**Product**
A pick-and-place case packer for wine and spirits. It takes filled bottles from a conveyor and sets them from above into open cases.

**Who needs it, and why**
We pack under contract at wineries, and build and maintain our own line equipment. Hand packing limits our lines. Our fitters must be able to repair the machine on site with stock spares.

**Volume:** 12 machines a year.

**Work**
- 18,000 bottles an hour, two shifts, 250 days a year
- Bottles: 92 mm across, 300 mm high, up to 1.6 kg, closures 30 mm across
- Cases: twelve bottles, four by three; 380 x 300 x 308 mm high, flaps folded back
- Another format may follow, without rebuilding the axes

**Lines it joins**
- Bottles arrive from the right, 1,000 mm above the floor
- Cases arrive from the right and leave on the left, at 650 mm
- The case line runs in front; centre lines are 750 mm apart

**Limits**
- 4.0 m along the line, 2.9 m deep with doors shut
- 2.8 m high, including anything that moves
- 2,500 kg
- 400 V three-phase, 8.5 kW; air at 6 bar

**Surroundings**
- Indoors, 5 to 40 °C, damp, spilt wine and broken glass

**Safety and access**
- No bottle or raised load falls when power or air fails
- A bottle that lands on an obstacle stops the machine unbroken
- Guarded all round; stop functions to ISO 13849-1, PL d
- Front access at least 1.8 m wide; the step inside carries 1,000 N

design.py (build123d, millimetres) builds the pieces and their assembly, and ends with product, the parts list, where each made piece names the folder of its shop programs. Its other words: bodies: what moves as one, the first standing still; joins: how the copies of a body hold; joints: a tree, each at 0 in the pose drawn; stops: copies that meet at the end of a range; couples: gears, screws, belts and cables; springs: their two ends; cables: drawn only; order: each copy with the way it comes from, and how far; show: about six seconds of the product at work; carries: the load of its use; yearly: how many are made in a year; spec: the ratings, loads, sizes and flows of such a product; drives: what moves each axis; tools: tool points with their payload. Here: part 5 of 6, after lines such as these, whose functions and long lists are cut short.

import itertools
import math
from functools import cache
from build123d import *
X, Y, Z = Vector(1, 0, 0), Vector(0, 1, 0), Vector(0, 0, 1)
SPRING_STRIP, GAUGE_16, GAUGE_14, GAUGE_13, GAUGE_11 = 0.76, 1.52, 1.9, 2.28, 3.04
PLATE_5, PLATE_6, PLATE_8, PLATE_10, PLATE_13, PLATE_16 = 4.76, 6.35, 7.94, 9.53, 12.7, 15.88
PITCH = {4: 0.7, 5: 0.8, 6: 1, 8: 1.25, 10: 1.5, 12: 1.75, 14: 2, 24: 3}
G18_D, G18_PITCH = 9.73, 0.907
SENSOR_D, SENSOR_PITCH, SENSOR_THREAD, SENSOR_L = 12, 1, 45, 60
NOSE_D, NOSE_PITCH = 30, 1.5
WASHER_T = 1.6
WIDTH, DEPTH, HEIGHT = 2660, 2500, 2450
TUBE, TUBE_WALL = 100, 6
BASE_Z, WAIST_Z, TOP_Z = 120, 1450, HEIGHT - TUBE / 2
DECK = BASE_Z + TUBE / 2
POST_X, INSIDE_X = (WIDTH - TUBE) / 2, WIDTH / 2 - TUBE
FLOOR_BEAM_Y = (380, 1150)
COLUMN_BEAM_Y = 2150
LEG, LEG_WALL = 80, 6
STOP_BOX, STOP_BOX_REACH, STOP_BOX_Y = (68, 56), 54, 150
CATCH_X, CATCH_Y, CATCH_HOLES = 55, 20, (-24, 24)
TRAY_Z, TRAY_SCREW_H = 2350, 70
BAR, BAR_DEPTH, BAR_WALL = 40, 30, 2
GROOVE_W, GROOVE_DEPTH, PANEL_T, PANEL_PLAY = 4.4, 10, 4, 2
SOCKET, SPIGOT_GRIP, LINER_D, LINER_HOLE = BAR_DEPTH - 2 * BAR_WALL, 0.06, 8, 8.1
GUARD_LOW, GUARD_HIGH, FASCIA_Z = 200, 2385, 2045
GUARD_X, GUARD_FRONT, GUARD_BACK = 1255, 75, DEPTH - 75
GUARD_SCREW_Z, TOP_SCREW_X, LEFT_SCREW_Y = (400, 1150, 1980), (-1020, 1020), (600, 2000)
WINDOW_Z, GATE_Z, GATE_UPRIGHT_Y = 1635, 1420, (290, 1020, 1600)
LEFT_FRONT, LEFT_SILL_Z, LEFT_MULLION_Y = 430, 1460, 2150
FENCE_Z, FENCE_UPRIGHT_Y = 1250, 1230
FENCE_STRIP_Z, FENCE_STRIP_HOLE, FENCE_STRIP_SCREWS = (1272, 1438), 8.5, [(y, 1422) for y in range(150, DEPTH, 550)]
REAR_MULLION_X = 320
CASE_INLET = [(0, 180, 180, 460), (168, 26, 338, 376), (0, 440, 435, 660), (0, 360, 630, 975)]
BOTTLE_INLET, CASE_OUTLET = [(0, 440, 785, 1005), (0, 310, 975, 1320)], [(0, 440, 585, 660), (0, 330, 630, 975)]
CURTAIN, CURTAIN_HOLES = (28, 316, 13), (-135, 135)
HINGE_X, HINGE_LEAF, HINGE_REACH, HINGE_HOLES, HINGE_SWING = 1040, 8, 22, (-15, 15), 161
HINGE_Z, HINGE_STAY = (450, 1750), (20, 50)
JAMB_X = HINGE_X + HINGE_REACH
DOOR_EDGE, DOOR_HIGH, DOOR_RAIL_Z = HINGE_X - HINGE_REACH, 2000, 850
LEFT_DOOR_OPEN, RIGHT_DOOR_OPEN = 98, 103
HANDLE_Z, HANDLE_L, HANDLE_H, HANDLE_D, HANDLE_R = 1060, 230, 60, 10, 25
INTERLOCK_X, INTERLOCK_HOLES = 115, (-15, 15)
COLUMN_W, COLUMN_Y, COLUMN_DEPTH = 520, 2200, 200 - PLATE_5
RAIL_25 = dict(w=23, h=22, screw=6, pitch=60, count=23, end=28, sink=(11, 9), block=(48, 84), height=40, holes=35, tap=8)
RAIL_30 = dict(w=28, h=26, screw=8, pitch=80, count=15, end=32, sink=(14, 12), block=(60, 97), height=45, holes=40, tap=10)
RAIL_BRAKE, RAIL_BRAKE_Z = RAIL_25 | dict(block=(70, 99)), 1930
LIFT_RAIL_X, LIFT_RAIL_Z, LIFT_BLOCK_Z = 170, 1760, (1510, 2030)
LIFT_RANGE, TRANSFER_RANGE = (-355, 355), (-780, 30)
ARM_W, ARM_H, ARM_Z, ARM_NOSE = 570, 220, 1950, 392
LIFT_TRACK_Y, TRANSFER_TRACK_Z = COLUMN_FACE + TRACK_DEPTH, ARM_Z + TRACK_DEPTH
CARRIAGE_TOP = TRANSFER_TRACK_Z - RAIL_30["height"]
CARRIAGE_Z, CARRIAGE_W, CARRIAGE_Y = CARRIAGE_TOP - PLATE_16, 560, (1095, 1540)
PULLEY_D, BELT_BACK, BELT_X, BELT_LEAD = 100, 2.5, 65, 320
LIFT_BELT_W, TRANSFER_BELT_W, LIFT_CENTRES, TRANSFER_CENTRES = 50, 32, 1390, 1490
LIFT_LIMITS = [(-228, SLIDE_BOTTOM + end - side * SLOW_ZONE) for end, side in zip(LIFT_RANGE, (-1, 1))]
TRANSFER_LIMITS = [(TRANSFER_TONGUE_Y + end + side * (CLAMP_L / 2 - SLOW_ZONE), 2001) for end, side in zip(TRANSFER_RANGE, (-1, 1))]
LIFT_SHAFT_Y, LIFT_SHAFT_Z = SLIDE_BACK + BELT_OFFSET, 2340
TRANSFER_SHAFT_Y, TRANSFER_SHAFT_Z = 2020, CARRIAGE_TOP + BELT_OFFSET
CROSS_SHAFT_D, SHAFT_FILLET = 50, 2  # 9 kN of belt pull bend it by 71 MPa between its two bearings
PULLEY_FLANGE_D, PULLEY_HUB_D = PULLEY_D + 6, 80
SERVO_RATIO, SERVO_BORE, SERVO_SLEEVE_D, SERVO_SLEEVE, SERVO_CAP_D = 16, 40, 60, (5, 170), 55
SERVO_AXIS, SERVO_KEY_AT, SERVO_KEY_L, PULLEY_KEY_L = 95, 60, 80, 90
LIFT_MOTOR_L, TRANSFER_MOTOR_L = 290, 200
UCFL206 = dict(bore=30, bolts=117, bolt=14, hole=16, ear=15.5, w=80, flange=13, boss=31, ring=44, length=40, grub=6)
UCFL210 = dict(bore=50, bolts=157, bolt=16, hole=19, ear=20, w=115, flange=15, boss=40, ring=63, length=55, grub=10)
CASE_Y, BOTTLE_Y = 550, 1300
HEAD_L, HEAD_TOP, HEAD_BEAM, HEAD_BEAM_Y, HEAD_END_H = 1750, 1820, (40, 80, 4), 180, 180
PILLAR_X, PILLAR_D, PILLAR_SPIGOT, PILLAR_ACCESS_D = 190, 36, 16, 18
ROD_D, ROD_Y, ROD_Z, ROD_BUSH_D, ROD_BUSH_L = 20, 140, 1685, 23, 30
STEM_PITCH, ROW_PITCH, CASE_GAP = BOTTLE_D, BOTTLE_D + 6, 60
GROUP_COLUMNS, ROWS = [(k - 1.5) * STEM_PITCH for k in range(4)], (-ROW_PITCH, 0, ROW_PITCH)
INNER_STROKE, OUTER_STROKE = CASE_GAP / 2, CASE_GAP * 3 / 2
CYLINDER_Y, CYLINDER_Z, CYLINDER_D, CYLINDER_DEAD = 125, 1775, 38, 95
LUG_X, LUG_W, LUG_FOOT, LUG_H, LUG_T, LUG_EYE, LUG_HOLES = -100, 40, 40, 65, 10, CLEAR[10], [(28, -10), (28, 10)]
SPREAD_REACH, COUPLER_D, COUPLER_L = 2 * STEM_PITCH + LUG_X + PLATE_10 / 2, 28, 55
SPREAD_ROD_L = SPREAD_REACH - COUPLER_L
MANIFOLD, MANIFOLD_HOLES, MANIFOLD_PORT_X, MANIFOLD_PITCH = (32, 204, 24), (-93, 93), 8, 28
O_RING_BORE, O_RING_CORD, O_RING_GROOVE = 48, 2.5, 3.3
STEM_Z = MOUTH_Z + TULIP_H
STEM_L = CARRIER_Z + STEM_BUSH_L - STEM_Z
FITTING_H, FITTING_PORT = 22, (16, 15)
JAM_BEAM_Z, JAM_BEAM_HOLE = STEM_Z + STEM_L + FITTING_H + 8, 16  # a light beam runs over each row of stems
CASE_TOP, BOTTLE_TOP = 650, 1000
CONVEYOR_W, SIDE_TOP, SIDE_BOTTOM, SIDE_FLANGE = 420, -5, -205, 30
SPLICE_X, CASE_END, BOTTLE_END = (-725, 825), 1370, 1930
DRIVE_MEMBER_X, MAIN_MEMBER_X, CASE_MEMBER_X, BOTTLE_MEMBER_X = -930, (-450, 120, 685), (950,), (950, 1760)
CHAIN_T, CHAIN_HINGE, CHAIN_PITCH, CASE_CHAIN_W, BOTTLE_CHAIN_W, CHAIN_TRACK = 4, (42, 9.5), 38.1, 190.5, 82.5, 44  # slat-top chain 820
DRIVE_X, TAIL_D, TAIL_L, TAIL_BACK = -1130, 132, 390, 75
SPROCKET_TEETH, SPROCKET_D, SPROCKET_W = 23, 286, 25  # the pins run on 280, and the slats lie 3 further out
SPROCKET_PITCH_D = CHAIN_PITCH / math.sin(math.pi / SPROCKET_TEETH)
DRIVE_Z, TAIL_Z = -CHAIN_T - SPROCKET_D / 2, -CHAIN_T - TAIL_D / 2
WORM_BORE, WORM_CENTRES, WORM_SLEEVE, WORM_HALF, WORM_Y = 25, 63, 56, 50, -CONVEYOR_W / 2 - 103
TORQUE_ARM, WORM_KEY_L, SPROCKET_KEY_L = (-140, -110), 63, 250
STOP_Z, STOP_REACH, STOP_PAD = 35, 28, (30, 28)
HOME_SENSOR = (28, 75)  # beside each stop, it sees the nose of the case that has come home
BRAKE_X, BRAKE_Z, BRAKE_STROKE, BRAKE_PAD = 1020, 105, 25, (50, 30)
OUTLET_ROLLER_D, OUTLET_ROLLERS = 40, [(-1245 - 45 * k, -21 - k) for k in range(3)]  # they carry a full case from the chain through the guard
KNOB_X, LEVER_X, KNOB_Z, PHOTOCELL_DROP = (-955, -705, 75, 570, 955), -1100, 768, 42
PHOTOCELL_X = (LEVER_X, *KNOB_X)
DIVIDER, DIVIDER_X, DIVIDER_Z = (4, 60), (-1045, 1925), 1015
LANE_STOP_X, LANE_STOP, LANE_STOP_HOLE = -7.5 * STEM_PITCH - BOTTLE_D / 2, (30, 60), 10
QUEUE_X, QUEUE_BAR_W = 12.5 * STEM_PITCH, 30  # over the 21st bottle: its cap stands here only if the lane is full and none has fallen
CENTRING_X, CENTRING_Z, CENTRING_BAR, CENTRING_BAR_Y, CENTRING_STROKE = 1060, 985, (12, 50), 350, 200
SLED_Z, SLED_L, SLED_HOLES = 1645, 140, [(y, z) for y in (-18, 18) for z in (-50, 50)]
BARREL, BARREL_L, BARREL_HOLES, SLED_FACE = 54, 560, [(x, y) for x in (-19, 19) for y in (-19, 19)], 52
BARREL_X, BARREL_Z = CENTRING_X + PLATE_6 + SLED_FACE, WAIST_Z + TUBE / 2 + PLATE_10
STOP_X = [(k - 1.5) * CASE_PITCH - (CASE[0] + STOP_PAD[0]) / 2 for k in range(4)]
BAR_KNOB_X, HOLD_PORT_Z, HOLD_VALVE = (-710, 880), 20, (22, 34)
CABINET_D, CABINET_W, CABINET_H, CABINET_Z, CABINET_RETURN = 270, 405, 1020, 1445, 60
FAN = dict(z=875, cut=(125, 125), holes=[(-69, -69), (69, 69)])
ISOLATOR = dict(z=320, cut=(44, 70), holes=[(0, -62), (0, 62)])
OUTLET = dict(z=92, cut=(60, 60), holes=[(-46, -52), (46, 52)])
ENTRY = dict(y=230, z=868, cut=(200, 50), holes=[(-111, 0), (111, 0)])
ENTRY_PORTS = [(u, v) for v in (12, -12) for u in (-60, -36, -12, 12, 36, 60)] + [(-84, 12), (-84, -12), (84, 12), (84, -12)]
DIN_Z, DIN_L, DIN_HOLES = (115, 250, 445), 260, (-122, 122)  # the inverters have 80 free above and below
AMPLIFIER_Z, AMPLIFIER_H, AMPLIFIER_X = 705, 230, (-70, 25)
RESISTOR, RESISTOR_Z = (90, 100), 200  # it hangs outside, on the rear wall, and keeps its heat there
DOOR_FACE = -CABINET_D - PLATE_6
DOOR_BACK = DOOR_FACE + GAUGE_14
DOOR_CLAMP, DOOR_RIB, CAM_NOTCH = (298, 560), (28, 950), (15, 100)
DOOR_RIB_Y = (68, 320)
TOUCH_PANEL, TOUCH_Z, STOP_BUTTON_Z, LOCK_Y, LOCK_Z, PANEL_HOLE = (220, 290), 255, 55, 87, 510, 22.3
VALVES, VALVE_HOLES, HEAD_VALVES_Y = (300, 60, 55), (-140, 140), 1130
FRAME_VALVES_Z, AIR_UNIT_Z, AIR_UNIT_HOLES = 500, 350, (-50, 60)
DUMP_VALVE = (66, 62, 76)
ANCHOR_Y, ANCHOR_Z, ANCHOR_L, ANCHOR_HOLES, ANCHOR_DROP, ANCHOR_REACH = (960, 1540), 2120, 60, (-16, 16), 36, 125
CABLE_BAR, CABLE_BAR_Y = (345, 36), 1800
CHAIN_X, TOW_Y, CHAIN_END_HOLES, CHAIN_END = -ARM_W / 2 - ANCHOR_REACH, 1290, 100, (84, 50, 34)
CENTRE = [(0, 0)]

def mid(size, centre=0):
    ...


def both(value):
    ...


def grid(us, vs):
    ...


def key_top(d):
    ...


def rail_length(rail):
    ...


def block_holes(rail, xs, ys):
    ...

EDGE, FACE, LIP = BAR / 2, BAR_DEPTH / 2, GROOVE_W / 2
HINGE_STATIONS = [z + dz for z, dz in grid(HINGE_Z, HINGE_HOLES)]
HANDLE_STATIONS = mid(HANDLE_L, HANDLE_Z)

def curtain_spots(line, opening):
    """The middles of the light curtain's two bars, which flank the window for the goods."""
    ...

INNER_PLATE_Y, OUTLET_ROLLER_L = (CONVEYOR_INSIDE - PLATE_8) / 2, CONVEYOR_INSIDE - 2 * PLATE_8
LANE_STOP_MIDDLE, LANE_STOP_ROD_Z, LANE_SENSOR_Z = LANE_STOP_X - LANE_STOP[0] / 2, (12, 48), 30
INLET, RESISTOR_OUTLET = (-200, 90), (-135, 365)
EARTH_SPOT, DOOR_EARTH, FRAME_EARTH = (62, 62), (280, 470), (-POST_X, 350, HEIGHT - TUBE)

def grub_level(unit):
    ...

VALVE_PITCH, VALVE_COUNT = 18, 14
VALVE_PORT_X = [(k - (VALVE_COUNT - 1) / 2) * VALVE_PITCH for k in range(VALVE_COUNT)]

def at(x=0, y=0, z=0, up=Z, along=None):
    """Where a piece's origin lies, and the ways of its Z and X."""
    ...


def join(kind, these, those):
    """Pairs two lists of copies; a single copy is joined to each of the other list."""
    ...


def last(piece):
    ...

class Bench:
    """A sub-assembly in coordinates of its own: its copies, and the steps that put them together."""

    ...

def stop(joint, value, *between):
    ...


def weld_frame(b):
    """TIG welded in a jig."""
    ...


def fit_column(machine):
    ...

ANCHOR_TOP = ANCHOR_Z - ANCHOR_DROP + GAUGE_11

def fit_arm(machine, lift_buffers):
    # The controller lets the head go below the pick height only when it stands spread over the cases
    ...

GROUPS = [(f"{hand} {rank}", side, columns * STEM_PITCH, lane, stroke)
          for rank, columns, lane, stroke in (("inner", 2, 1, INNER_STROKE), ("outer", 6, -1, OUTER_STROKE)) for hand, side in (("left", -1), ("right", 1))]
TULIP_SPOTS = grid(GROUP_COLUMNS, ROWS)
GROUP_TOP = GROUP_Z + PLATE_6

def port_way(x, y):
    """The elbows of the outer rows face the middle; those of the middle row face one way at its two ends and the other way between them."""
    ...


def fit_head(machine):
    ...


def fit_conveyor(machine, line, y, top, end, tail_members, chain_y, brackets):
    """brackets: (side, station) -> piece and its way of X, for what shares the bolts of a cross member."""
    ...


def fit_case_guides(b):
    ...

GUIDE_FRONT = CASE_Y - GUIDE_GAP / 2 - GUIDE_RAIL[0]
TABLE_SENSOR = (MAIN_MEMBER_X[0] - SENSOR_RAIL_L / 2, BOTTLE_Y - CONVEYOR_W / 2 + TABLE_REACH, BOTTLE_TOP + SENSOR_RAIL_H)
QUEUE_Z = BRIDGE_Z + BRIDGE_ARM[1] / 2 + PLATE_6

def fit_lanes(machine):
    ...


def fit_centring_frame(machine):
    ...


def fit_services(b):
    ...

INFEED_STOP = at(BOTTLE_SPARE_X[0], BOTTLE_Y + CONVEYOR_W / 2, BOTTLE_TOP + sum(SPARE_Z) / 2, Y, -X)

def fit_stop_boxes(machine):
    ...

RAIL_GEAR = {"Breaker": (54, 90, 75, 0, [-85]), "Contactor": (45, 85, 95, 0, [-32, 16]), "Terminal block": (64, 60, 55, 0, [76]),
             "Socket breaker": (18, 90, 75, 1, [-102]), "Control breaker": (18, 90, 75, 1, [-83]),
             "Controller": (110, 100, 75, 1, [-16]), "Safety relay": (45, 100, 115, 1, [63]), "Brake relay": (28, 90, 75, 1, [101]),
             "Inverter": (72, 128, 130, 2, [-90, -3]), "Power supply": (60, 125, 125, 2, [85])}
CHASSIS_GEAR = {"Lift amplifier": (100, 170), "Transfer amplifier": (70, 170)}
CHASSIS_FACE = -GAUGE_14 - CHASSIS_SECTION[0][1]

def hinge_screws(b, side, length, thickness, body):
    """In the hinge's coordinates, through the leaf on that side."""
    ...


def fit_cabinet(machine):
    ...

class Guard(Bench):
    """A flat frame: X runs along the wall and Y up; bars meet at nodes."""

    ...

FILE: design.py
def fit_guards(machine):
    across_front, along_side = both(GUARD_X), (GUARD_FRONT, GUARD_BACK)
    g = Guard(base=at(0, -FACE, 0, -Y, X))
    stiles = g.stiles(["Front stile"] * 2, across_front, GUARD_LOW, g.beam("Front top bar", across_front, GUARD_HIGH, -Y), -Y)
    g.bar("Fascia mullion", 0, FASCIA_Z, Y, X, -Y * 50)
    g.butt([(0, GUARD_HIGH)], Y)
    panels = g.put("Fascia panel", [at(u, FASCIA_Z) for u in (-GUARD_X, 0)], -Y * 2200)
    portal = g.aside()
    join("glue", panels, portal.bar("Fascia bar", -GUARD_X, FASCIA_Z, X, -Y))
    for u in both(JAMB_X):
        portal.bar("Jamb", u, GUARD_LOW, Y, X, -Y * 50)
    portal.butt_through_middle(grid(both(JAMB_X), [FASCIA_Z]), Y)
    g.mount("portal", portal, -Y * 1900)
    g.butt_through_middle([(0, FASCIA_Z)], -Y)
    panels = g.put("Jamb panel", [at(u, GUARD_LOW) for u in (-GUARD_X, JAMB_X)], -Y * 1850)
    for side, stile, panel in zip(both(1), stiles, panels):
        g.butt([(side * GUARD_X, FASCIA_Z)], X * side)
        foot = g.aside()
        bar = foot.bar("Front foot bar", side * (JAMB_X - BAR), GUARD_LOW, X * side, Y)
        join("press", foot.bar("Corner joint", side * GUARD_X, GUARD_LOW, -X * side, Y, X * side * 50), bar + [stile])
        join("glue", [panel], bar)
        g.mount(f"foot of {stile}", foot, -Y * 50)
    g.butt(grid(both(JAMB_X), [GUARD_LOW]), -Y)
    g.put("Door switch", [at(u, FASCIA_Z, -FACE, -Z, -X) for u in both(INTERLOCK_X)], -Z * 20)
    g.screws("Button screw M6x40", g.liners([(u + du, FASCIA_Z, FACE) for u, du in grid(both(INTERLOCK_X), INTERLOCK_HOLES)], Z), Z)
    g.liners([(u, v, FACE) for u, v in grid(both(JAMB_X), HINGE_STATIONS)], Z)
    g.hang(machine, "front guard", 1, grid(across_front, GUARD_SCREW_Z) + grid(TOP_SCREW_X, [GUARD_HIGH]))

    g = Guard(base=at(WIDTH / 2 + FACE, 0, 0, X, Y))
    tees = g.field("right gate", ("Right gate bar", "Right lower stile", "Right upright"), along_side, (GUARD_LOW, GATE_Z), GATE_UPRIGHT_Y,
                   zip(("Right front panel", "Case inlet pane", "Bottle inlet pane", "Right rear panel"), (GUARD_FRONT, *GATE_UPRIGHT_Y)), "Tee joint")
    stiles = g.stiles(["Right upper stile"] * 2, along_side, GATE_Z, tees)
    g.glaze("Right waist pane", GUARD_FRONT, (GATE_Z, GUARD_HIGH), "Right gate bar")
    for piece, v in (("Right middle panel", WINDOW_Z), ("Right fascia panel", FASCIA_Z)):
        g.transom("Right middle bar", along_side, v, GUARD_HIGH - v + BAR)
        g.glaze(piece, GUARD_FRONT, (v, GUARD_HIGH), "Right middle bar")
    g.close("right guard top", "Right top bar", along_side, GUARD_HIGH, stiles)
    g.curtain(CASE_Y, CASE_INLET, 1)
    g.curtain(BOTTLE_Y, BOTTLE_INLET, 1)
    g.hang(machine, "right guard", 1, grid(along_side, GUARD_SCREW_Z))

    left = at(-WIDTH / 2 - FACE, 0, 0, X, Y)
    g = Guard(base=left)
    g.field("left guard", ("Left upper bar", "Left upper stile", "Left mullion"), (LEFT_FRONT, GUARD_BACK), (LEFT_SILL_Z, GUARD_HIGH), [LEFT_MULLION_Y],
            [("Left pane", LEFT_FRONT), ("Left panel", LEFT_MULLION_Y)])
    g.hang(machine, "left guard", -1, grid(LEFT_SCREW_Y, (LEFT_SILL_Z, GUARD_HIGH)))
    g = Guard(base=left)
    g.field("fence", ("Fence bar", "Fence stile", "Fence upright"), along_side, (GUARD_LOW, FENCE_Z), [FENCE_UPRIGHT_Y],
            [("Case outlet pane", GUARD_FRONT), ("Fence pane", FENCE_UPRIGHT_Y)])
    g.curtain(CASE_Y, CASE_OUTLET, -1)
    g.hang(machine, "fence", -1, grid(along_side, GUARD_SCREW_Z[:2]))
    machine.put("Fence strip", [at(-WIDTH / 2)], -X * 50)
    machine.put("Washer M6", [at(-WIDTH / 2 - PANEL_T, y, z, -X) for y, z in FENCE_STRIP_SCREWS], -X * 40)
    machine.screws("Button screw M6x12", [(-WIDTH / 2 - PANEL_T - WASHER_T, y, z) for y, z in FENCE_STRIP_SCREWS], -X)

    g = Guard(base=at(0, DEPTH + FACE, 0, -Y, X))
    g.field("rear guard", ("Rear bar", "Rear stile", "Rear mullion"), across_front, (GUARD_LOW, GUARD_HIGH), both(REAR_MULLION_X),
            [("Rear pane", -GUARD_X), ("Rear middle pane", -REAR_MULLION_X), ("Rear pane", REAR_MULLION_X)])
    g.hang(machine, "rear guard", -1, grid(across_front, GUARD_SCREW_Z))


def fit_door(machine, body, side, opened, free_stile, catch):
    """side: -1 for the left door. In the leaf's coordinates its outside is toward -side of Z."""
    along, edges, out = (-X * side).rotate(Axis.Z, side * opened), (HINGE_REACH, DOOR_EDGE), -Z * side
    g = Guard(body, at(side * HINGE_X, -BAR_DEPTH - HINGE_LEAF, 0, along.cross(Z), along) * Pos(-out * (FACE + HINGE_LEAF)))
    stiles = g.stiles(["Door hinge stile", free_stile], edges, GUARD_LOW, g.beam("Door bottom bar", edges, GUARD_LOW, Y))
    g.glaze("Door panel", HINGE_REACH, (GUARD_LOW, DOOR_HIGH), "Door bottom bar")
    g.transom("Door middle bar", edges, DOOR_RAIL_Z, DOOR_HIGH - DOOR_RAIL_Z + BAR)
    g.glaze("Door pane", HINGE_REACH, (DOOR_RAIL_Z, DOOR_HIGH), "Door middle bar")
    g.close(body + " top", "Door top bar", edges, DOOR_HIGH, stiles)
    strike = g.put("Strike plate", [at(HINGE_X - CATCH_X, GUARD_LOW, side * FACE, -out, X)], -out * 20)
    join("glue", strike, [last("Door bottom bar")])
    g.put("Switch actuator", [at(HINGE_X - INTERLOCK_X, DOOR_HIGH, side * FACE, -out, X * side)], -out * 20)
    heads = g.liners([(HINGE_X - INTERLOCK_X + du, DOOR_HIGH, -side * FACE) for du in INTERLOCK_HOLES], out)
    if side < 0:
        g.put("Door tab", [at(HINGE_X - INTERLOCK_X, DOOR_HIGH, FACE)], out * 20)
        g.screws("Button screw M6x45", [(u, v, level + GAUGE_11) for u, v, level in heads], out)
    else:
        g.screws("Button screw M6x40", heads, out)
    g.liners([(HINGE_REACH, v, -side * FACE) for v in HINGE_STATIONS], out)
    if free_stile == "Door handle stile":
        g.put("Bow handle", [at(DOOR_EDGE, HANDLE_Z, -side * FACE, out, Y)], out * 20)
        g.screws("Button screw M6x40", g.liners([(DOOR_EDGE, v, side * FACE) for v in HANDLE_STATIONS], -out), -out)
    hinges = [at(side * HINGE_X, -BAR_DEPTH - HINGE_LEAF, z, Z * side, X * side) for z in HINGE_Z]
    for hinge in hinges:
        shut = g.within(g.base.inverse() * hinge, "frame")
        swung = shut.within(Rot(0, 0, opened), body)
        swung.step(shut.add("Hinge fixed leaf", [at()]) + swung.add("Hinge moving leaf", [at()]), -Y * 20)
        moving = hinge_screws(swung, -1, 45, BAR_DEPTH, body)
    machine.mount(body, g, -Y * 60)
    for hinge in hinges:
        fixed, _ = machine.within(hinge).screws("Button screw M6x45", [(HINGE_REACH, 0, z) for z in HINGE_HOLES], -Y)
    machine.within(hinges[0]).joint(body, "hinge", body, (0, 0, 0), Z, range=[-opened, HINGE_SWING - opened])
    stop(body, -opened, *strike, catch)
    stop(body, HINGE_SWING - opened, moving, fixed)


MACHINE = Bench()
weld_frame(MACHINE)
fit_arm(MACHINE, fit_column(MACHINE))
fit_conveyor(MACHINE, "bottle", BOTTLE_Y, BOTTLE_TOP, BOTTLE_END, BOTTLE_MEMBER_X, ROWS, {(-1, MAIN_MEMBER_X[0]): ("Sensor arm", X)})
fit_conveyor(MACHINE, "case", CASE_Y, CASE_TOP, CASE_END, CASE_MEMBER_X, both(ROW_PITCH), {})
fit_case_guides(MACHINE)
fit_lanes(MACHINE)
fit_centring_frame(MACHINE)
fit_head(MACHINE)
fit_services(MACHINE)
fit_guards(MACHINE)
fit_stop_boxes(MACHINE)
fit_cabinet(MACHINE)
fit_door(MACHINE, "left door", -1, LEFT_DOOR_OPEN, "Door plain stile", "Door catch-1")
fit_door(MACHINE, "right door", 1, RIGHT_DOOR_OPEN, "Door handle stile", "Door catch-2")


# ---------------------------------------------------------------- Cables and tubes

CABLES = []
SERVO_LEAD, ENCODER_LEAD, MOTOR_LEAD, BUS_LEAD = (13, "#d8681c plastic"), (8, "#2f7d3c plastic"), (10, "black rubber"), (6.5, "black rubber")
SUPPLY_LEAD, POWER_LOOM, CONTROL_WIRE, EARTH_WIRE = (15, "dark grey plastic"), (5.5, "black plastic"), (4, "#27408b plastic"), (4, "#9db52c plastic")
SENSOR_LEAD, REED_LEAD, CHAIN_STRAND = (5, "black rubber"), (3, "dark grey plastic"), (26, "black plastic")
AIR_MAIN, AIR_FEED, AIR_TUBE, TULIP_TUBE = (12, "#3d62c4 plastic"), (8, "#3d62c4 plastic"), (6, "#3d62c4 plastic"), (6, "#d6daf0 plastic")


def cable(kind, *route):
    """route: corners; a body's name, or a bend radius other than four diameters, holds for those that follow."""
    d, finish = kind
    body, radius, corners, radii = "frame", 4 * d, [], []
    for item in route:
        if isinstance(item, str):
            body = item
        elif isinstance(item, int):
            radius = item
        elif not corners or corners[-1][1] != Vector(item):
            corners.append((body, Vector(item)))
            radii.append(radius)
    legs = [b - a for (_, a), (_, b) in zip(corners, corners[1:])]
    room = [leg.length - 0.5 if k in (0, len(legs) - 1) else leg.length / 2 - 0.25 for k, leg in enumerate(legs)]
    ways, through = [leg.normalized() for leg in legs], []
    for k, (body, corner) in enumerate(corners[1:-1]):
        reach = min(radii[k + 1] * math.tan(math.radians(ways[k].get_angle(ways[k + 1]) / 2)) + d, room[k], room[k + 1])
        through += [(body, corner - ways[k] * reach, ways[k]), (body, corner + ways[k + 1] * reach, ways[k + 1])]
    through = [(*corners[0], ways[0]), *through, (*corners[-1], ways[-1])]
    CABLES.append({"d": d, "finish": finish, "through": [[body, [round(v, 2) for v in point], [round(v, 4) for v in way]] for body, point, way in through]})


def steps(start, *legs):
    """Corners from start on; each leg gives the coordinates that change."""
    corners = [tuple(start)]
    for leg in legs:
        corners.append(tuple(leg.get(axis, value) for axis, value in zip("xyz", corners[-1])))
    return corners


def onward(route, *legs):
    return route[:-1] + steps(route[-1], *legs)


def to(**coordinates):
    return coordinates


def in_cabinet(x, y, z):
    return x - WIDTH / 2, y, CABINET_Z + z


WIRING_GAPS, WIRING_Y = (35, 180, 340, 550, 845), 365


def terminal(piece, side, offset=0, depth=20, copy=0):
    """From a terminal on top of a unit (+1) or under it (-1) into the gap beside its row."""
    if piece in RAIL_GEAR:
        _, height, _, row, stations = RAIL_GEAR[piece]
        u, z = stations[copy], DIN_Z[row]
    else:
        height, row, u, z = AMPLIFIER_H, len(DIN_Z), AMPLIFIER_X[list(CHASSIS_GEAR).index(piece)], AMPLIFIER_Z
    return steps(in_cabinet(CHASSIS_FACE - depth, CABINET_W / 2 - u + offset, z + side * height / 2), to(z=CABINET_Z + WIRING_GAPS[row + (side > 0)]))


def to_trunk(end):
    return onward(end, to(y=WIRING_Y))


def wire(kind, a, b):
    if a[-1][2] != b[-1][2]:
        a, b = to_trunk(a), to_trunk(b)
    cable(kind, *a, *b[::-1])


def behind_grommet(port, depth):
    u, v = ENTRY_PORTS[port]
    return in_cabinet(CHASSIS_FACE - depth, ENTRY["y"] + u, ENTRY["z"] + v)


def to_grommet(end, port):
    x, y, z = behind_grommet(port, 60)
    return onward(to_trunk(end), to(x=x, z=z), to(y=y))


def from_amplifier(port):
    """Its plugs lie straight under their grommets."""
    return steps(behind_grommet(port, 130), to(z=CABINET_Z + AMPLIFIER_Z + AMPLIFIER_H / 2))[::-1]


def over_hinge(kind, end, lane, *legs):
    """A slack bow from the trunk to the clamp on the door, and on from there."""
    x, y, z = in_cabinet(DOOR_BACK + 8 + 4.5 * lane, *DOOR_CLAMP)
    cable(kind, *onward(to_trunk(end), to(z=z + 160), to(x=x + 90)), "cabinet door", *steps((x, y, z + 70), *legs))


def wire_cabinet():
    middle, (low, high) = -CABINET_D / 2, mid(ISOLATOR["cut"][1] - 1, ISOLATOR["z"])
    cable(SUPPLY_LEAD, in_cabinet(*INLET, -22), in_cabinet(*INLET, 110), in_cabinet(middle, 45, low - 50), in_cabinet(middle, 45, low))
    breaker = terminal("Breaker", 1, 12, 40)
    cable(POWER_LOOM, *steps(in_cabinet(middle - 12, 45, high), to(z=CABINET_Z + high + 40), to(x=-1520, y=70), to(z=breaker[1][2]), to(y=breaker[1][1])), *breaker[::-1])
    lugs = [in_cabinet(CHASSIS_FACE - 8, CABINET_W / 2 - EARTH_SPOT[0] + side, EARTH_SPOT[1]) for side in both(18)]
    cable(EARTH_WIRE, *steps(in_cabinet(INLET[0] + 5, INLET[1], -22), to(z=lugs[0][2])), lugs[0])
    cable(EARTH_WIRE, *steps(terminal("Terminal block", -1, 28, 26)[0], to(z=lugs[1][2])), lugs[1])
    over_hinge(EARTH_WIRE, terminal("Terminal block", -1, 20, 32), 0, to(z=CABINET_Z + DOOR_EARTH[1] + 40), to(y=DOOR_EARTH[0] + 16, z=CABINET_Z + DOOR_EARTH[1] + 4))
    cable(EARTH_WIRE, *onward(to_grommet(terminal("Terminal block", -1, -18, 28), 11), to(x=FRAME_EARTH[0]), to(y=FRAME_EARTH[1] - 18), to(z=FRAME_EARTH[2] - 8)))
    for k, piece in enumerate(("Socket breaker", "Control breaker")):
        wire(POWER_LOOM, terminal("Breaker", -1, 16, 35 + 8 * k), terminal(piece, -1, 0, 35 + 8 * k))
    cable(POWER_LOOM, *onward(terminal("Socket breaker", 1, 0, 48), to(y=65), to(z=CABINET_Z + OUTLET["z"]), to(x=middle + 15 - WIDTH / 2), to(y=35)))
    wire(POWER_LOOM, terminal("Breaker", -1, -8), terminal("Contactor", -1))
    wire(POWER_LOOM, terminal("Contactor", 1), terminal("Contactor", 1, copy=1))
    wire(POWER_LOOM, terminal("Contactor", -1, copy=1), terminal("Terminal block", -1))
    for k, (piece, copy) in enumerate((("Inverter", 0), ("Inverter", 1), ("Lift amplifier", 0), ("Transfer amplifier", 0))):
        side = 1 if piece == "Inverter" else -1
        wire(POWER_LOOM, terminal("Terminal block", 1, 8 * k - 24, 9 + 6 * k), terminal(piece, side, 20, 9 + 6 * k, copy))
        wire(CONTROL_WIRE, terminal("Controller", 1, 3 * k - 52, 35 + 5 * k), terminal(piece, -1, 28, 35 + 5 * k, copy))
        wire(CONTROL_WIRE, terminal("Safety relay", 1, -6, 66 + 5 * k), terminal(piece, -1, 8, 66 + 5 * k, copy))
    wire(POWER_LOOM, terminal("Control breaker", 1, 0, 35), terminal("Power supply", 1, 0, 35))
    cable(MOTOR_LEAD, *onward(terminal("Lift amplifier", -1, 0, CHASSIS_FACE - RESISTOR_OUTLET[0]), to(y=RESISTOR_OUTLET[1]), to(z=CABINET_Z - 65),
                              to(y=CABINET_W + RESISTOR[1] / 2), to(z=CABINET_Z + RESISTOR_Z - AMPLIFIER_H / 2)))
    wire(CONTROL_WIRE, terminal("Power supply", -1, 0, 28), terminal("Controller", 1, 30, 28))
    wire(CONTROL_WIRE, terminal("Power supply", -1, -24, 60), terminal("Safety relay", 1, 0, 60))
    wire(CONTROL_WIRE, terminal("Safety relay", 1, 6, 16), terminal("Brake relay", 1, 0, 16))
    wire(CONTROL_WIRE, terminal("Safety relay", -1, 14, 30), terminal("Controller", -1, -50, 30))
    wire(CONTROL_WIRE, terminal("Controller", -1, 0, 45), terminal("Brake relay", -1, 0, 45))
    for copy, piece in enumerate(("Lift amplifier", "Transfer amplifier")):
        wire(CONTROL_WIRE, terminal("Safety relay", -1, 0, 55 + 8 * copy), terminal("Contactor", 1, 0, 55 + 8 * copy, copy))
        wire(CONTROL_WIRE, terminal("Brake relay", -1, 8, 33 + 5 * copy), terminal(piece, -1, -20, 33 + 5 * copy))
    cable(CONTROL_WIRE, *onward(terminal("Power supply", 1, -20, 70), to(y=30), to(z=CABINET_Z + FAN["z"] - FAN["cut"][1] / 2)))
    for lane, end, level in ((1, terminal("Controller", -1, 48, 50), TOUCH_Z), (2, terminal("Safety relay", -1, 0, 85), STOP_BUTTON_Z)):
        x, y, z = in_cabinet(DOOR_FACE + 45, CABINET_W / 2, level)
        over_hinge(CONTROL_WIRE, end, lane, to(z=CABINET_Z + LOCK_Z), to(y=DOOR_RIB_Y[1] - 10, z=CABINET_Z + DOOR_EARTH[1]), to(z=z + 60),
                   to(x=x + 22, z=z), to(y=y), to(x=x))


FLOOR_RUN_Z, DROP_X, INPUT_RUN_X, LOOP_X, LOOP_Z, LOOP_R = DECK + 42, 10 - INSIDE_X, 1085, -550, 1500, 200
CHAIN_BEND_Y = TUBE + 40 - TRANSFER_RANGE[0] / 2  # the bend goes half the stroke, and stays behind the top front beam
CHAIN_R, FRAME_PORT_X = 90, POST_X - LEG / 2 - 14


def frame_valve(port, side=-1):
    """Out of a working port (-1) or a sensor socket (+1) of the valve terminal on the tail leg."""
    return steps((FRAME_PORT_X, BOTTLE_Y + side * VALVES[1] / 2, FRAME_VALVES_Z + VALVE_PORT_X[0] + port * VALVE_PITCH), to(y=BOTTLE_Y + side * (120 + 7 * port)))


def along_trays(route, lane):
    """From the cabinet to the rear tray."""
    return onward(route, to(x=12 + 16 * lane - INSIDE_X), to(y=380), to(y=470, z=TRAY_Z + 9), to(y=DEPTH - TUBE - 12 - 16 * lane))

def wire_servos():
    socket_x, socket_z = COLUMN_W / 2 + SERVO_AXIS + 95, LIFT_SHAFT_Z - LIFT_MOTOR_L - 125
    for k, (kind, side) in enumerate(zip((SERVO_LEAD, ENCODER_LEAD), both(24))):
        tray = along_trays(from_amplifier(5 - k), k)
        cable(kind, *onward(tray, to(x=-660), to(x=-520, z=2320), to(x=-400, y=2450 - 20 * k), to(x=socket_x + 70), to(y=LIFT_SHAFT_Y + side, z=socket_z), to(x=socket_x)))
        tray = along_trays(from_amplifier(k), 2 + k)
        socket = (-ARM_W / 2 - SERVO_AXIS - 95, TRANSFER_SHAFT_Y - TRANSFER_MOTOR_L - 125, TRANSFER_SHAFT_Z + side)
        hang(kind, tray, steps(socket, to(x=LOOP_X - 18 * k))[::-1])
        (x, z), (y, level) = LIFT_LIMITS[k], TRANSFER_LIMITS[k]
        tray = along_trays(to_grommet(terminal("Controller", -1, -20 - 8 * k, 10 + 6 * k), 9), 5)
        cable(SENSOR_LEAD, *onward(tray, to(x=-660), to(x=-520, z=2250), to(x=-300, y=2410), to(x=x), to(z=z), to(y=COLUMN_Y + 15)))
        tray = along_trays(to_grommet(terminal("Controller", -1, -40 - 8 * k, 10 + 6 * k), 10), 6)
        hang(SENSOR_LEAD, tray, steps((-ARM_W / 2 - 15, y, level), to(x=-ARM_W / 2 - 40), to(y=1615 + 6 * k), to(x=LOOP_X + 16 + 6 * k, z=level + 15))[::-1])
    for x in (CHAIN_X - CHAIN_STRAND[0], CHAIN_X, CHAIN_X + CHAIN_STRAND[0]):
        run = steps((x, ANCHOR_Y[0] - CHAIN_END[1] / 2, ANCHOR_TOP + 16), to(y=CHAIN_BEND_Y), to(z=CARRIAGE_TOP + 16), to(y=TOW_Y - CHAIN_END[1] / 2))
        cable(CHAIN_STRAND, "arm", CHAIN_R, *run[:-1], "carriage", run[-1])
    feed = steps((FRAME_PORT_X, BOTTLE_Y + 15, FRAME_VALVES_Z - VALVES[0] / 2), to(z=FLOOR_RUN_Z), to(y=COLUMN_BEAM_Y - 70), to(x=DROP_X), to(y=2295), to(z=TRAY_Z + 9))
    for k, (kind, tray) in enumerate(((BUS_LEAD, along_trays(to_grommet(terminal("Controller", -1, 40, 15), 2), 4)), (AIR_MAIN, feed))):
        x, upper, lower = CHAIN_X + CHAIN_STRAND[0] * k, ANCHOR_TOP + 16, CARRIAGE_TOP + 16
        chain = steps((LOOP_X - 36 - 18 * k, ANCHOR_Y[1] + 72 + 18 * k, upper), to(x=x), to(y=CHAIN_BEND_Y), to(z=lower))
        head = steps((x, TOW_Y + 100, lower), to(z=CARRIAGE_Z - 50), to(x=x + 70, y=TOW_Y - 20), to(y=HEAD_VALVES_Y + 22), to(x=-VALVES[0] / 2, z=CARRIAGE_Z - 8 - 12 * k))
        hang(kind, tray, [*chain[:2], CHAIN_R, *chain[2:], "carriage", round(4 * kind[0]), *head])


def pipe_rail_brakes():
    width, length = RAIL_BRAKE["block"]
    y, z = LIFT_TRACK_Y - RAIL_25["h"], RAIL_BRAKE_Z - length / 2
    tray = onward(frame_valve(VALVE_COUNT - 1), to(z=FLOOR_RUN_Z + 15), to(x=FRAME_PORT_X - 60, y=COLUMN_BEAM_Y - 85), to(x=DROP_X + 12), to(y=2307), to(z=TRAY_Z + 22))
    on_arm = steps((-LIFT_RAIL_X - 24, y, z), to(z=z - 50), to(y=CABLE_BAR_Y + AIR_TUBE[0] / 2 + 0.5), to(x=-ARM_W / 2 - 25), to(z=ARM_Z + CABLE_BAR[1] / 2), to(x=LOOP_X + 30))
    hang(AIR_TUBE, tray, on_arm[::-1])
    cable(AIR_TUBE, "arm", *[(x, y, RAIL_BRAKE_Z) for x in both(LIFT_RAIL_X - width / 2)])


def hang(kind, tray, on_arm):
    """A free loop from the rear tray to the cable bar on the arm."""
    (x, _, z), y = on_arm[0], CABLE_BAR_Y + kind[0] / 2 + 0.5
    *fixed, low = onward(tray, to(x=x), to(z=LOOP_Z))
    cable(kind, *fixed, LOOP_R, low, "arm", (x, y, LOOP_Z), round(4 * kind[0]), (x, y, z), *on_arm)


def pipe_head():
    ports = {side: [(side * x, HEAD_VALVES_Y + VALVES[1] / 2, CARRIAGE_Z - 14) for x in VALVE_PORT_X[-6:]] for side in both(1)}
    for k, (name, side, middle, lane, stroke) in enumerate(GROUPS):
        group = Bench(f"{name} group", at(side * middle, BOTTLE_Y, along=X * side))
        for n, (x, y) in enumerate(TULIP_SPOTS, k * len(TULIP_SPOTS) + 1):
            far = abs(x) > STEM_PITCH
            port = (math.copysign(MANIFOLD_PORT_X, x), (2 * y / ROW_PITCH + math.copysign(0.5, y) * (1 if far else -1)) * MANIFOLD_PITCH, GROUP_TOP + MANIFOLD[2])
            way, (reach, level) = port_way(x, y).Y, FITTING_PORT
            route = steps(port, to(z=HEAD_TOP + (55 if far else 40)), to(x=x, y=y + way * (reach + 26)), to(z=STEM_Z + STEM_L + level), to(y=y + way * reach))
            *bow, knee, fitting = [group.point(*corner) for corner in route]
            cable(TULIP_TUBE, group.body, *bow, f"tulip {n}", knee, fitting)
        inlet = steps(group.point(0, 0, GROUP_TOP + MANIFOLD[2]), to(z=HEAD_TOP + 50))
        cable(AIR_FEED, "carriage", *steps(ports[side].pop(0), to(y=BOTTLE_Y - 60)), group.body, *inlet[::-1])
        face, length = LUG_X - SPREAD_REACH, CYLINDER_DEAD + stroke
        for kind, x, rise in ((AIR_TUBE, face - length + 15, 30), (REED_LEAD, face - length / 2, CYLINDER_D / 2), (AIR_TUBE, face - 15, 30)):
            start = ports[side].pop(0) if kind is AIR_TUBE else Vector(ports[side][0]) + Z * 8
            end = steps(group.point(x, lane * CYLINDER_Y, CYLINDER_Z + rise), to(z=HEAD_TOP + 12), to(y=BOTTLE_Y + 45 * side * lane))
            cable(kind, "carriage", *steps(start, to(y=BOTTLE_Y - 45)), *end[::-1])
    for side, (k, row) in grid(both(1), list(enumerate(ROWS))):
        plug, socket_y = HEAD_L / 2 + SENSOR_L - SENSOR_THREAD, HEAD_VALVES_Y - VALVES[1] / 2
        cable(SENSOR_LEAD, "carriage", *steps((side * plug, BOTTLE_Y + row, JAM_BEAM_Z), to(x=side * (plug + 22)), to(z=HEAD_TOP + 4), to(y=BOTTLE_Y - HEAD_BEAM_Y + 6 * k),
                                              to(x=side * (PILLAR_X + 110)), to(x=side * (PILLAR_X + 30), y=socket_y - 25, z=CARRIAGE_Z - 14),
                                              to(x=side * (60 + 20 * k)), to(y=socket_y)))


def wire_line():
    case_box, bottle_box = [(DRIVE_X + 195, y + WORM_Y, top + DRIVE_Z + 46) for y, top in ((CASE_Y, CASE_TOP), (BOTTLE_Y, BOTTLE_TOP))]
    cable(MOTOR_LEAD, *onward(to_grommet(terminal("Inverter", 1, -15, 70), 6), to(x=DROP_X), to(y=105), to(z=680)), *steps(case_box, to(z=680))[::-1])
    cable(MOTOR_LEAD, *onward(to_grommet(terminal("Inverter", 1, -15, 85, 1), 7), to(x=DROP_X), to(y=130), to(z=FLOOR_RUN_Z), to(y=bottle_box[1]), to(z=965)),
          *steps(bottle_box, to(z=965))[::-1])
    plug = (FRAME_PORT_X, BOTTLE_Y - 15, FRAME_VALVES_Z - VALVES[0] / 2)
    cable(BUS_LEAD, *onward(to_grommet(terminal("Controller", -1, 25, 26), 8), to(x=DROP_X + 12), to(y=130), to(z=FLOOR_RUN_Z),
                            to(y=FLOOR_BEAM_Y[1] + 42), to(x=plug[0])), *steps(plug, to(z=FLOOR_RUN_Z))[::-1])
    air_outlet, window_y = Vector(POST_X + LEG / 2 + 54, CASE_Y + 85, AIR_UNIT_Z), CASE_Y + CASE_INLET[1][0]
    dump_in, dump_out = [(POST_X - LEG / 2 - x, CASE_Y + DUMP_VALVE[1] / 2, AIR_UNIT_Z) for x in (20, 50)]
    cable(AIR_MAIN, *steps(air_outlet, to(y=window_y + 12), to(x=dump_in[0])), dump_in)
    cable(AIR_MAIN, *steps(dump_out, to(y=980), to(x=plug[0], z=FRAME_VALVES_Z + 220), to(y=BOTTLE_Y), to(z=FRAME_VALVES_Z + VALVES[0] / 2)))

    def pipe_cylinder(number, ends):
        """A tube to each end, and the lead of the reed switches between them."""
        for kind, route, port in zip((AIR_TUBE, REED_LEAD, AIR_TUBE), ends, (0, 0.5, 1)):
            valve = frame_valve(2 * number + port)
            cable(kind, *onward(route, to(z=FLOOR_RUN_Z - 30), to(y=valve[1][1]), to(x=valve[1][0])), *valve[::-1])

    face, length = CASE_Y + CONVEYOR_W / 2 + PLATE_8, CYLINDER_DEAD + OUTER_STROKE
    ports = ((face + 15, 30), (face + length / 2, CYLINDER_D / 2), (face + length - 15, 30))
    for k, x in enumerate(STOP_X):
        pipe_cylinder(k, [steps((x + rise, y, CASE_TOP + STOP_Z), to(x=x + 60 + 8 * j)) for j, (y, rise) in enumerate(ports)])
    for k, side in enumerate(both(1), len(STOP_X)):
        x, valve_x, z = side * BARREL_X, side * (BARREL_X + BARREL / 2 + 20), BARREL_Z + HOLD_PORT_Z
        starts = [(valve_x, CASE_Y + HOLD_VALVE[0] / 2, z), (x, CASE_Y + BARREL / 2, z + 10), (x, CASE_Y + BARREL / 2, z + 25)]
        pipe_cylinder(k, [steps(start, to(y=850 + 10 * j)) for j, start in enumerate(starts)])
        cable(AIR_TUBE, *steps((valve_x, CASE_Y - HOLD_VALVE[0] / 2, z), to(y=CASE_Y - 70), to(x=x, z=z + 25), to(y=CASE_Y - BARREL / 2)))  # the holding valve's pilot
    length = CYLINDER_DEAD + BRAKE_STROKE
    ports = ((face + length - 15, 30), (face + length / 2, CYLINDER_D / 2))
    pipe_cylinder(len(STOP_X) + 2, [steps((BRAKE_X + rise, y, CASE_TOP + BRAKE_Z), to(x=BRAKE_X + 60)) for y, rise in ports])
    wire_inputs(steps(air_outlet + Z * 18, to(y=window_y)))


def wire_inputs(pressure_switch):
    """Each lead runs along the line to a lane of its own, and across to its socket on the valve terminal."""
    def to_input(route, *legs):
        number = next(numbers)
        socket = frame_valve(0.75 * number, 1)
        cable(SENSOR_LEAD, *onward(route, to(x=INPUT_RUN_X + 5 * number), *legs, to(z=socket[1][2]), to(y=socket[1][1])), *socket[::-1])

    numbers, plug = itertools.count(), SENSOR_L - SENSOR_THREAD
    for k, y in enumerate(ROWS):
        to_input(steps((QUEUE_X, BOTTLE_Y + y, QUEUE_Z + plug), to(z=QUEUE_Z + plug + 40 - 6 * k), to(y=BOTTLE_Y + 370)))
    for k, x in enumerate(PHOTOCELL_X):
        photocell = steps((x, GUIDE_FRONT - 54, KNOB_Z - PHOTOCELL_DROP), to(y=GUIDE_FRONT - 76), to(x=x + 50), to(x=x + 110, y=GUIDE_FRONT - 62, z=KNOB_Z - 58 - 5 * k))
        to_input(photocell, to(z=FLOOR_RUN_Z), to(y=BOTTLE_Y - 60))
    for k, y in enumerate(ROWS):
        to_input(steps((LANE_STOP_X - 62, BOTTLE_Y + y, DIVIDER_Z + LANE_SENSOR_Z), to(x=DIVIDER_X[0] - 37 + 6 * k),
                       to(y=BOTTLE_Y + 275), to(z=735 + 6 * k), to(x=-900, y=BOTTLE_Y + 215)))
    to_input(steps(Vector(TABLE_SENSOR) - Y * SENSOR_L, to(y=BOTTLE_Y - 265), to(y=BOTTLE_Y - 220, z=780)))
    to_input(pressure_switch, to(y=900))
    for k, x in enumerate(STOP_X):
        start = (x + HOME_SENSOR[0], CASE_Y + CONVEYOR_W / 2 + PLATE_8 + plug, CASE_TOP + HOME_SENSOR[1])
        to_input(steps(start, to(y=start[1] + 25), to(z=CASE_TOP + SIDE_BOTTOM + 6 * k)))


def wire_safety():
    def from_relay(port, lane):
        return onward(to_grommet(terminal("Safety relay", 1, 7 * lane - 18, 88), port), to(x=DROP_X + 24 + 6 * lane))

    def down_right_post(port, lane, z):
        """Under the top front beam, and down the inside of the post."""
        return onward(from_relay(port, lane), to(y=TUBE - 10 - 6 * lane), to(x=INSIDE_X - 10), to(z=z))

    cable(SENSOR_LEAD, *onward(from_relay(3, 0), to(y=9), to(z=FASCIA_Z), to(x=-INTERLOCK_X - 28)))
    cable(SENSOR_LEAD, *[(x, 9, FASCIA_Z) for x in both(INTERLOCK_X - 28)])
    gland, wall = Vector(INSIDE_X - 30, STOP_BOX_Y + STOP_BOX_REACH, WAIST_Z - STOP_BOX[0] / 2), WIDTH / 2 - 7
    cable(SENSOR_LEAD, *down_right_post(12, 1, gland.Z - 40), *steps(gland - Y * 15, to(z=gland.Z - 40))[::-1])
    x, y, z = (INFEED_STOP * Pos(STOP_BOX_REACH + STOP_BOX[0] / 2, 0, 5)).position
    cable(SENSOR_LEAD, *steps(gland + Y * 15, to(z=gland.Z - 28), to(x=wall), to(y=y), to(z=z), to(x=x)))
    cable(SENSOR_LEAD, *onward(down_right_post(13, 2, FLOOR_RUN_Z), to(y=CASE_Y - 18), to(z=AIR_UNIT_Z - DUMP_VALVE[2] / 2)))
    inlets = [onward(down_right_post(14, 3 + k, WAIST_Z - 76 + 6 * k), to(y=TUBE + 50), to(x=wall)) for k in range(2)]
    outlet = onward(from_relay(15, 5), to(y=TUBE + 50), to(z=FENCE_Z - 150), to(x=-wall))
    for route, line, opening in zip(inlets + [outlet], (CASE_Y, BOTTLE_Y, CASE_Y), (CASE_INLET, BOTTLE_INLET, CASE_OUTLET)):
        receiver, sender = [Vector(math.copysign(WIDTH / 2 + CURTAIN[2] / 2, route[-1][0]), y, z + CURTAIN[1] / 2) for y, z in curtain_spots(line, opening)]
        cable(SENSOR_LEAD, *onward(route, to(y=receiver.Y - 6)), receiver - Y * 6)
        cable(SENSOR_LEAD, *steps(receiver + Y * 6, to(z=receiver.Z + 30), to(y=sender.Y)), sender)


wire_cabinet()
wire_servos()
pipe_rail_brakes()
pipe_head()
wire_line()
wire_safety()


# ---------------------------------------------------------------- Materials and bought parts

STAINLESS, STEEL, ALUMINIUM, ACETAL = "stainless steel 304", "mild steel S235", "aluminium 6061-T6", "acetal (POM)"
BLACK, BRUSHED = "black plastic", "stainless steel"

# (material, finish): pieces
MADE = {
    (STAINLESS, BRUSHED): """Base front beam, Base rear beam, Base side beam, Top front beam, Top rear beam, Top left beam, Top right beam, Left waist beam,
        Right waist beam, Tread beam, Floor beam, Column beam, Post, Crush sleeve, Foot pad, Case drive leg, Case tail leg, Bottle drive leg, Bottle tail leg, Leg head,
        Bridge arm, Hinge stay, Barrel shelf, Sill plate, Side tray, Rear tray, Bow handle, Anchor bracket, Clamp base, Shaft cap, Gearbox cap, Tie shim, Tie nut plate,
        Corner plate, Hinge packer, Slide rod, Stem spring,
        Main front side, Main rear side, Case front side, Case rear side, Bottle front side, Bottle rear side, Drive plate, Splice plate, Tail plate,
        Case strip bearer, Bottle strip bearer, Dead plate, Roller cheek, Case brake bracket, Queue bar,
        Cross member, Anchor member, Roller rod, Tail axle, Conveyor shaft, Torque rod, Stop bracket, Left guide yoke, Right guide yoke, Guide hanger,
        Front case guide, Rear case guide, Sensor arm, Lane divider, Lane hanger, Lane foot, Bridge rod, Lane spacer, Lane end spacer,
        Centring plate, Centring bar, Funnel strap, Funnel side, Funnel ridge""",
    (STEEL, "#66756f paint"): "Column foot, Column face, Column motor side, Column bearing side, Column tie, Column shelf, Column ledge, Idler fork",
    (STEEL, "#b7babd paint"): "Slide plate, Arm motor side, Arm bearing side, Rail seat, Arm front rib, Arm middle rib, Arm tie, Buffer lug, Cable bar, Arm cover",
    (STEEL, "#d3d4cf paint"): "Cabinet body, Cabinet roof, Cabinet floor, Cabinet lip, Cabinet chassis, Cabinet door, Door rib",
    (STEEL, "black paint"): "Door tab",
    ("stainless spring steel 301", BRUSHED): "Funnel finger",
    ("alloy steel 42CrMo4", "blackened steel"): "Lift shaft",
    ("steel C45", "blackened steel"): "Transfer shaft, Idler axle",
    ("aluminium 7075-T6", "aluminium"): "Stem",
    (ALUMINIUM, "#94979f paint"): "Head beam, Head end plate, Head centre plate, Head cheek",
    (ALUMINIUM, "aluminium"): """Cylinder ear, Tongue, Idler drum, Tail drum, Carriage plate, Head pillar, Stop collar, Carrier, Group plate,
        Group lug, Tulip piston, Tulip plug""",
    ("aluminium 5052-H32", "aluminium"): "Tread plate",
    ("aluminium 6063-T6", "aluminium"): """Front stile, Front top bar, Front foot bar, Fascia bar, Fascia mullion, Jamb, Door hinge stile, Door plain stile,
        Door handle stile, Door top bar, Door bottom bar, Door middle bar, Right upper stile, Right lower stile, Right top bar, Right middle bar,
        Right gate bar, Right upright, Left upper stile, Left upper bar, Left mullion, Fence stile, Fence bar, Fence upright, Rear stile, Rear bar, Rear mullion""",
    ("PC", "#d5e0d0 plastic"): "Fascia panel, Right fascia panel",
    ("PC", "#a9b5ab plastic"): "Right middle panel",
    ("PC", "#c9cccc plastic"): "Jamb panel, Left panel, Right front panel",
    ("PC", "#6d7780 plastic"): "Door panel, Right rear panel",
    ("PC", "clear"): "Door pane, Left pane, Fence pane, Fence strip, Rear pane, Rear middle pane, Right waist pane, Case inlet pane, Bottle inlet pane, Case outlet pane",
    (ACETAL, BLACK): "Tulip sleeve, Lane stop",
    (ACETAL, "white plastic"): "Stem bush, Stop pad",
    ("HDPE", BLACK): "Return sleeve, Snub sleeve, Case wear strip, Bottle wear strip",
    ("rubber NR", "black rubber"): "Tulip cuff",
}


def thread(male, d, pitch, start, end):
    return {"male": male, "d": d, "pitch": pitch, "from": list(start), "to": list(end)}


def stud(d, z0, z1, pitch=None):
    return [thread(True, d, pitch or PITCH[d], (0, 0, z0), (0, 0, z1))]


def taps(d, z0, z1, spots=CENTRE, pitch=None):
    return [thread(False, d, pitch or PITCH[d], (x, y, z0), (x, y, z1)) for x, y in spots]


def bought(name, material, finish, grams, threads=(), **more):
    return {"bought": name, "material": material, "finish": finish, "grams": grams, **({"threads": threads} if threads else {}), **more}


def hub_tap(hub, shaft, z):
    """For the set screw over the key."""
    return [thread(False, 6, PITCH[6], (hub / 2, 0, z), (key_top(shaft) + 0.3, 0, z))]


def grub_tap(unit):
    return [thread(False, unit["grub"], PITCH[unit["grub"]], *[(unit[d] / 2, 0, grub_level(unit)) for d in ("ring", "bore")])]


def block_taps(rail):
    return taps(rail["screw"], rail["height"], rail["height"] - rail["tap"], block_holes(rail, [0], [0]))


GEARBOX = f"{SERVO_RATIO}:1 hollow-shaft bevel gearbox with torque arm"
LIFT_MOTOR = f"servo gearmotor 400 V 5 kW, 15.9 Nm at 3000 rpm, with 24 V brake 32 Nm, multiturn encoder and {GEARBOX}"
TRANSFER_MOTOR = f"servo gearmotor 400 V 1.5 kW, 4.8 Nm at 3000 rpm, with 24 V brake 9 Nm, multiturn encoder and {GEARBOX}"
WORM_MOTOR = "geared motor 400 V 0.75 kW, IEC 80 at 1400 rpm, with 30:1 worm gearbox size 63 and torque arm"
INNER_CYLINDER, OUTER_CYLINDER = [f"air cylinder 32 x {stroke:.0f} with adjustable end cushions and reed switches" for stroke in (INNER_STROKE, OUTER_STROKE)]
STOP_CYLINDER = f"air cylinder 32 x {OUTER_STROKE:.0f} with reed switches"
BRAKE_CYLINDER = f"single-acting air cylinder 32 x {BRAKE_STROKE} with return spring and reed switches"
OUTLET_ROLLER = f"conveyor roller {OUTLET_ROLLER_D} x {OUTLET_ROLLER_L:.0f} on sealed ball bearings, axle tapped M8"
RODLESS = f"guided rodless air cylinder 40 x {CENTRING_STROKE}, cushioned, with reed switches"
LIGHT_CURTAIN = "safety light curtain 24 V 2 W, type 4, resolution 14 mm, with muting by the outline of the goods"
HINGE, LOCK = "profile hinge 72 x 60", "quarter-turn cabinet latch IP65 for a double-bit key"
NOSE, SENSOR_STUD = stud(NOSE_D, 0, 20, NOSE_PITCH), stud(SENSOR_D, SENSOR_THREAD, 0, SENSOR_PITCH)

BOUGHT = {
    "Levelling foot": bought("levelling foot 100, M24", STAINLESS, BRUSHED, 1000, stud(24, 130, 28)),
    "Foot nut": bought("thin lock nut M24", STAINLESS, BRUSHED, 60, taps(24, 0, 12)),
    "Nose nut": bought("cylinder mounting nut M30 x 1.5", STAINLESS, BRUSHED, 24, taps(NOSE_D, 0, 7, pitch=NOSE_PITCH)),
    "Sensor nut": bought("lock nut M12 x 1", "brass C360", "chrome", 4, taps(SENSOR_D, 0, 4, pitch=SENSOR_PITCH)),
    "Weld nut": bought("weld nut DIN 929 M5", STEEL, "steel", 2, taps(5, 0, 4)),
    "Corner joint": bought("corner connector for guard profile 40 x 30", "PA6-GF30", "#33373a plastic", 60),
    "Tee joint": bought("tee connector for guard profile 40 x 30", "PA6-GF30", "#33373a plastic", 80),
    "Profile sleeve": bought(f"spacer sleeve {LINER_D} x 6.3 x {BAR_DEPTH}", STAINLESS, BRUSHED, 5),
    "Hinge fixed leaf": bought(HINGE, "zinc", "black paint", 110),
    "Hinge moving leaf": bought(HINGE, "zinc", "black paint", 100),
    "Door catch": bought("magnetic door catch 60 N", "PA6", BLACK, 50),
    "Strike plate": bought("self-adhesive steel counterplate 24 x 36", STEEL, "zinc steel", 13),
    "Door switch": bought("coded safety door switch 24 V, two channels", "PBT-GF30", BLACK, 70, taps(6, 0, 14, grid(INTERLOCK_HOLES, [0]))),
    "Switch actuator": bought("coded magnet target for a door interlock", "PBT-GF30", "#c9b030 plastic", 35, taps(6, 0, 14, grid(INTERLOCK_HOLES, [0]))),
    "Curtain sender": bought(f"{LIGHT_CURTAIN}: sender", ALUMINIUM, "dark grey paint", 170, taps(4, 0, 10, grid([0], CURTAIN_HOLES))),
    "Curtain receiver": bought(f"{LIGHT_CURTAIN}: receiver", ALUMINIUM, "dark grey paint", 170, taps(4, 0, 10, grid([0], CURTAIN_HOLES))),
    "Lift rail": bought(f"linear guide rail size 25 x {rail_length(RAIL_25)}", "bearing steel 100Cr6", "steel", 4400),
    "Lift block": bought("linear guide block size 25, sealed", "bearing steel 100Cr6", "steel", 510, block_taps(RAIL_25)),
    "Rail brake": bought("spring-applied clamping block for a size 25 guide rail, 2500 N, opened by air at 5.5 bar", "steel C45", "steel", 1000, block_taps(RAIL_BRAKE)),
    "Transfer rail": bought(f"linear guide rail size 30 x {rail_length(RAIL_30)}", "bearing steel 100Cr6", "steel", 5300),
    "Transfer block": bought("linear guide block size 30, sealed", "bearing steel 100Cr6", "steel", 880, block_taps(RAIL_30)),
    "Buffer": bought("polyurethane buffer 40 x 25 with M8 stud", "TPU", "#a8305f plastic", 50, stud(8, 0, -9)),
    "End buffer": bought("cellular polyurethane buffer 50 x 50 with M10 stud, 150 J", "TPU", BLACK, 85, stud(10, 0, -11)),
    "Bearing inner ring": {"bought": "BEARING 6205"},
    "Bearing outer ring": {"bought": "BEARING 6205"},
    "Flange bearing 50": bought("flange ball bearing UCFL210", "cast iron", "#b7babd paint", 1720),
    "Bearing insert 50": bought("flange ball bearing UCFL210", "bearing steel 100Cr6", "steel", 480, grub_tap(UCFL210)),
    "Flange bearing 30": bought("flange ball bearing UCFL206", "cast iron", "dark grey paint", 600),
    "Bearing insert 30": bought("flange ball bearing UCFL206", "bearing steel 100Cr6", "steel", 300, grub_tap(UCFL206)),
    "Pulley key": bought(f"parallel key DIN 6885 A 14 x 9 x {PULLEY_KEY_L}", "steel C45", "steel", 86),
    "Servo key": bought(f"parallel key DIN 6885 A 12 x 8 x {SERVO_KEY_L}", "steel C45", "steel", 58),
    "Worm key": bought(f"parallel key DIN 6885 A 8 x 7 x {WORM_KEY_L}", STAINLESS, BRUSHED, 27),
    "Sprocket key": bought(f"parallel key DIN 6885 A 8 x 7 x {SPROCKET_KEY_L}", STAINLESS, BRUSHED, 122),
    "Lift pulley": bought("timing pulley AT10, 32 teeth, for a 50 mm belt", ALUMINIUM, "aluminium", 1000, hub_tap(PULLEY_HUB_D, CROSS_SHAFT_D, LIFT_BELT_W / 2 + 12)),
    "Transfer pulley": bought("timing pulley AT10, 32 teeth, for a 32 mm belt", ALUMINIUM, "aluminium", 720, hub_tap(PULLEY_HUB_D, CROSS_SHAFT_D, TRANSFER_BELT_W / 2 + 12)),
    "Lift belt": bought(f"open-ended steel-cord timing belt {LIFT_BELT_W} AT10, {2 * LIFT_CENTRES + BELT_LEAD} long", "TPU", BLACK, 900),
    "Transfer belt": bought(f"open-ended steel-cord timing belt {TRANSFER_BELT_W} AT10, {2 * TRANSFER_CENTRES + BELT_LEAD} long", "TPU", BLACK, 620),
    "Belt clamp": bought("toothed clamping plate AT10, 200 x 75 x 15", ALUMINIUM, "aluminium", 540),
    "Lift gearmotor": bought(LIFT_MOTOR, ALUMINIUM, "#2b2e31 paint", 36000),
    "Lift gearmotor output": bought(LIFT_MOTOR, "steel C45", "steel", 2000),
    "Transfer gearmotor": bought(TRANSFER_MOTOR, ALUMINIUM, "#2b2e31 paint", 22000),
    "Transfer gearmotor output": bought(TRANSFER_MOTOR, "steel C45", "steel", 2000),
    "Worm gearmotor": bought(WORM_MOTOR, "aluminium A380", "#d8dadc paint", 15500),
    "Worm gearmotor output": bought(WORM_MOTOR, "steel C45", "steel", 650),
    "Chain sprocket": bought(f"machined sprocket for slat-top chain 820, {SPROCKET_TEETH} teeth at the full pitch, pitch diameter {SPROCKET_PITCH_D:.0f}, bore 30", "PA6", BLACK, 1350, hub_tap(60, UCFL206["bore"], 22)),
    "Case chain": bought(f"slat-top chain 820, {CASE_CHAIN_W} wide", ACETAL, "#8497c4 plastic", 8200),
    "Bottle chain": bought(f"slat-top chain 820, {BOTTLE_CHAIN_W} wide", ACETAL, "#3c4144 plastic", 5600),
    "Inner spread cylinder": bought(INNER_CYLINDER, ALUMINIUM, "aluminium", 340, NOSE),
    "Inner spread rod": bought(INNER_CYLINDER, STAINLESS, "chrome", 130, stud(10, SPREAD_ROD_L, SPREAD_ROD_L + 20)),
    "Outer spread cylinder": bought(OUTER_CYLINDER, ALUMINIUM, "aluminium", 380, NOSE),
    "Outer spread rod": bought(OUTER_CYLINDER, STAINLESS, "chrome", 185, stud(10, SPREAD_ROD_L, SPREAD_ROD_L + 20)),
    "Stop cylinder": bought(STOP_CYLINDER, ALUMINIUM, "aluminium", 380, NOSE),
    "Stop rod": bought(STOP_CYLINDER, STAINLESS, "chrome", 180, stud(10, STOP_REACH, STOP_REACH + 20)),
    "Case brake cylinder": bought(BRAKE_CYLINDER, ALUMINIUM, "aluminium", 340, NOSE),
    "Case brake rod": bought(BRAKE_CYLINDER, STAINLESS, "chrome", 125, stud(10, STOP_REACH, STOP_REACH + 20)),
    "Case brake pad": bought("rubber pad 50 x 30 with a steel insert M10", "rubber NBR", "black rubber", 95, taps(10, 0, 23)),
    "Outlet roller axle": bought(OUTLET_ROLLER, STAINLESS, BRUSHED, 340,
                                 [end for side in both(1) for end in taps(8, side * OUTLET_ROLLER_L / 2, side * (OUTLET_ROLLER_L / 2 - 15))]),
    "Outlet roller": bought(OUTLET_ROLLER, "PVC", "grey plastic", 260),
    "Centring cylinder": bought(RODLESS, ALUMINIUM, "#4d585d paint", 4200,
                                taps(6, 0, 14, BARREL_HOLES) + [thread(False, G18_D, G18_PITCH, (BARREL / 2, 0, HOLD_PORT_Z), (BARREL / 2 - 9, 0, HOLD_PORT_Z))]),
    "Holding valve": bought("pilot-operated check valve G1/8 for 6 mm tube", "brass C360", "chrome", 60, stud(G18_D, 0, -7, G18_PITCH)),
    "Centring sled": bought(RODLESS, ALUMINIUM, "aluminium", 900, [thread(False, 6, 1, (-SLED_FACE, y, z), (12 - SLED_FACE, y, z)) for y, z in SLED_HOLES]),
    "Rod coupler": bought("self-aligning piston rod coupler M10", STAINLESS, BRUSHED, 190, taps(10, 0, 23) + stud(10, COUPLER_L, COUPLER_L + 20)),
    "Rod bush": bought(f"dry polymer plain bearing {ROD_D} x {ROD_BUSH_D} x {ROD_BUSH_L}", "PA6-GF30", BLACK, 5),
    "Plug O ring": {"bought": f"ORING {O_RING_BORE}x{O_RING_CORD}"},
    "Cup seal": bought("piston cup seal NBR 50 x 40 x 5", "rubber NBR", "black rubber", 3),
    "Snap ring": bought("circlip DIN 472 52 x 2", "stainless spring steel 301", BRUSHED, 8, flexible=True),
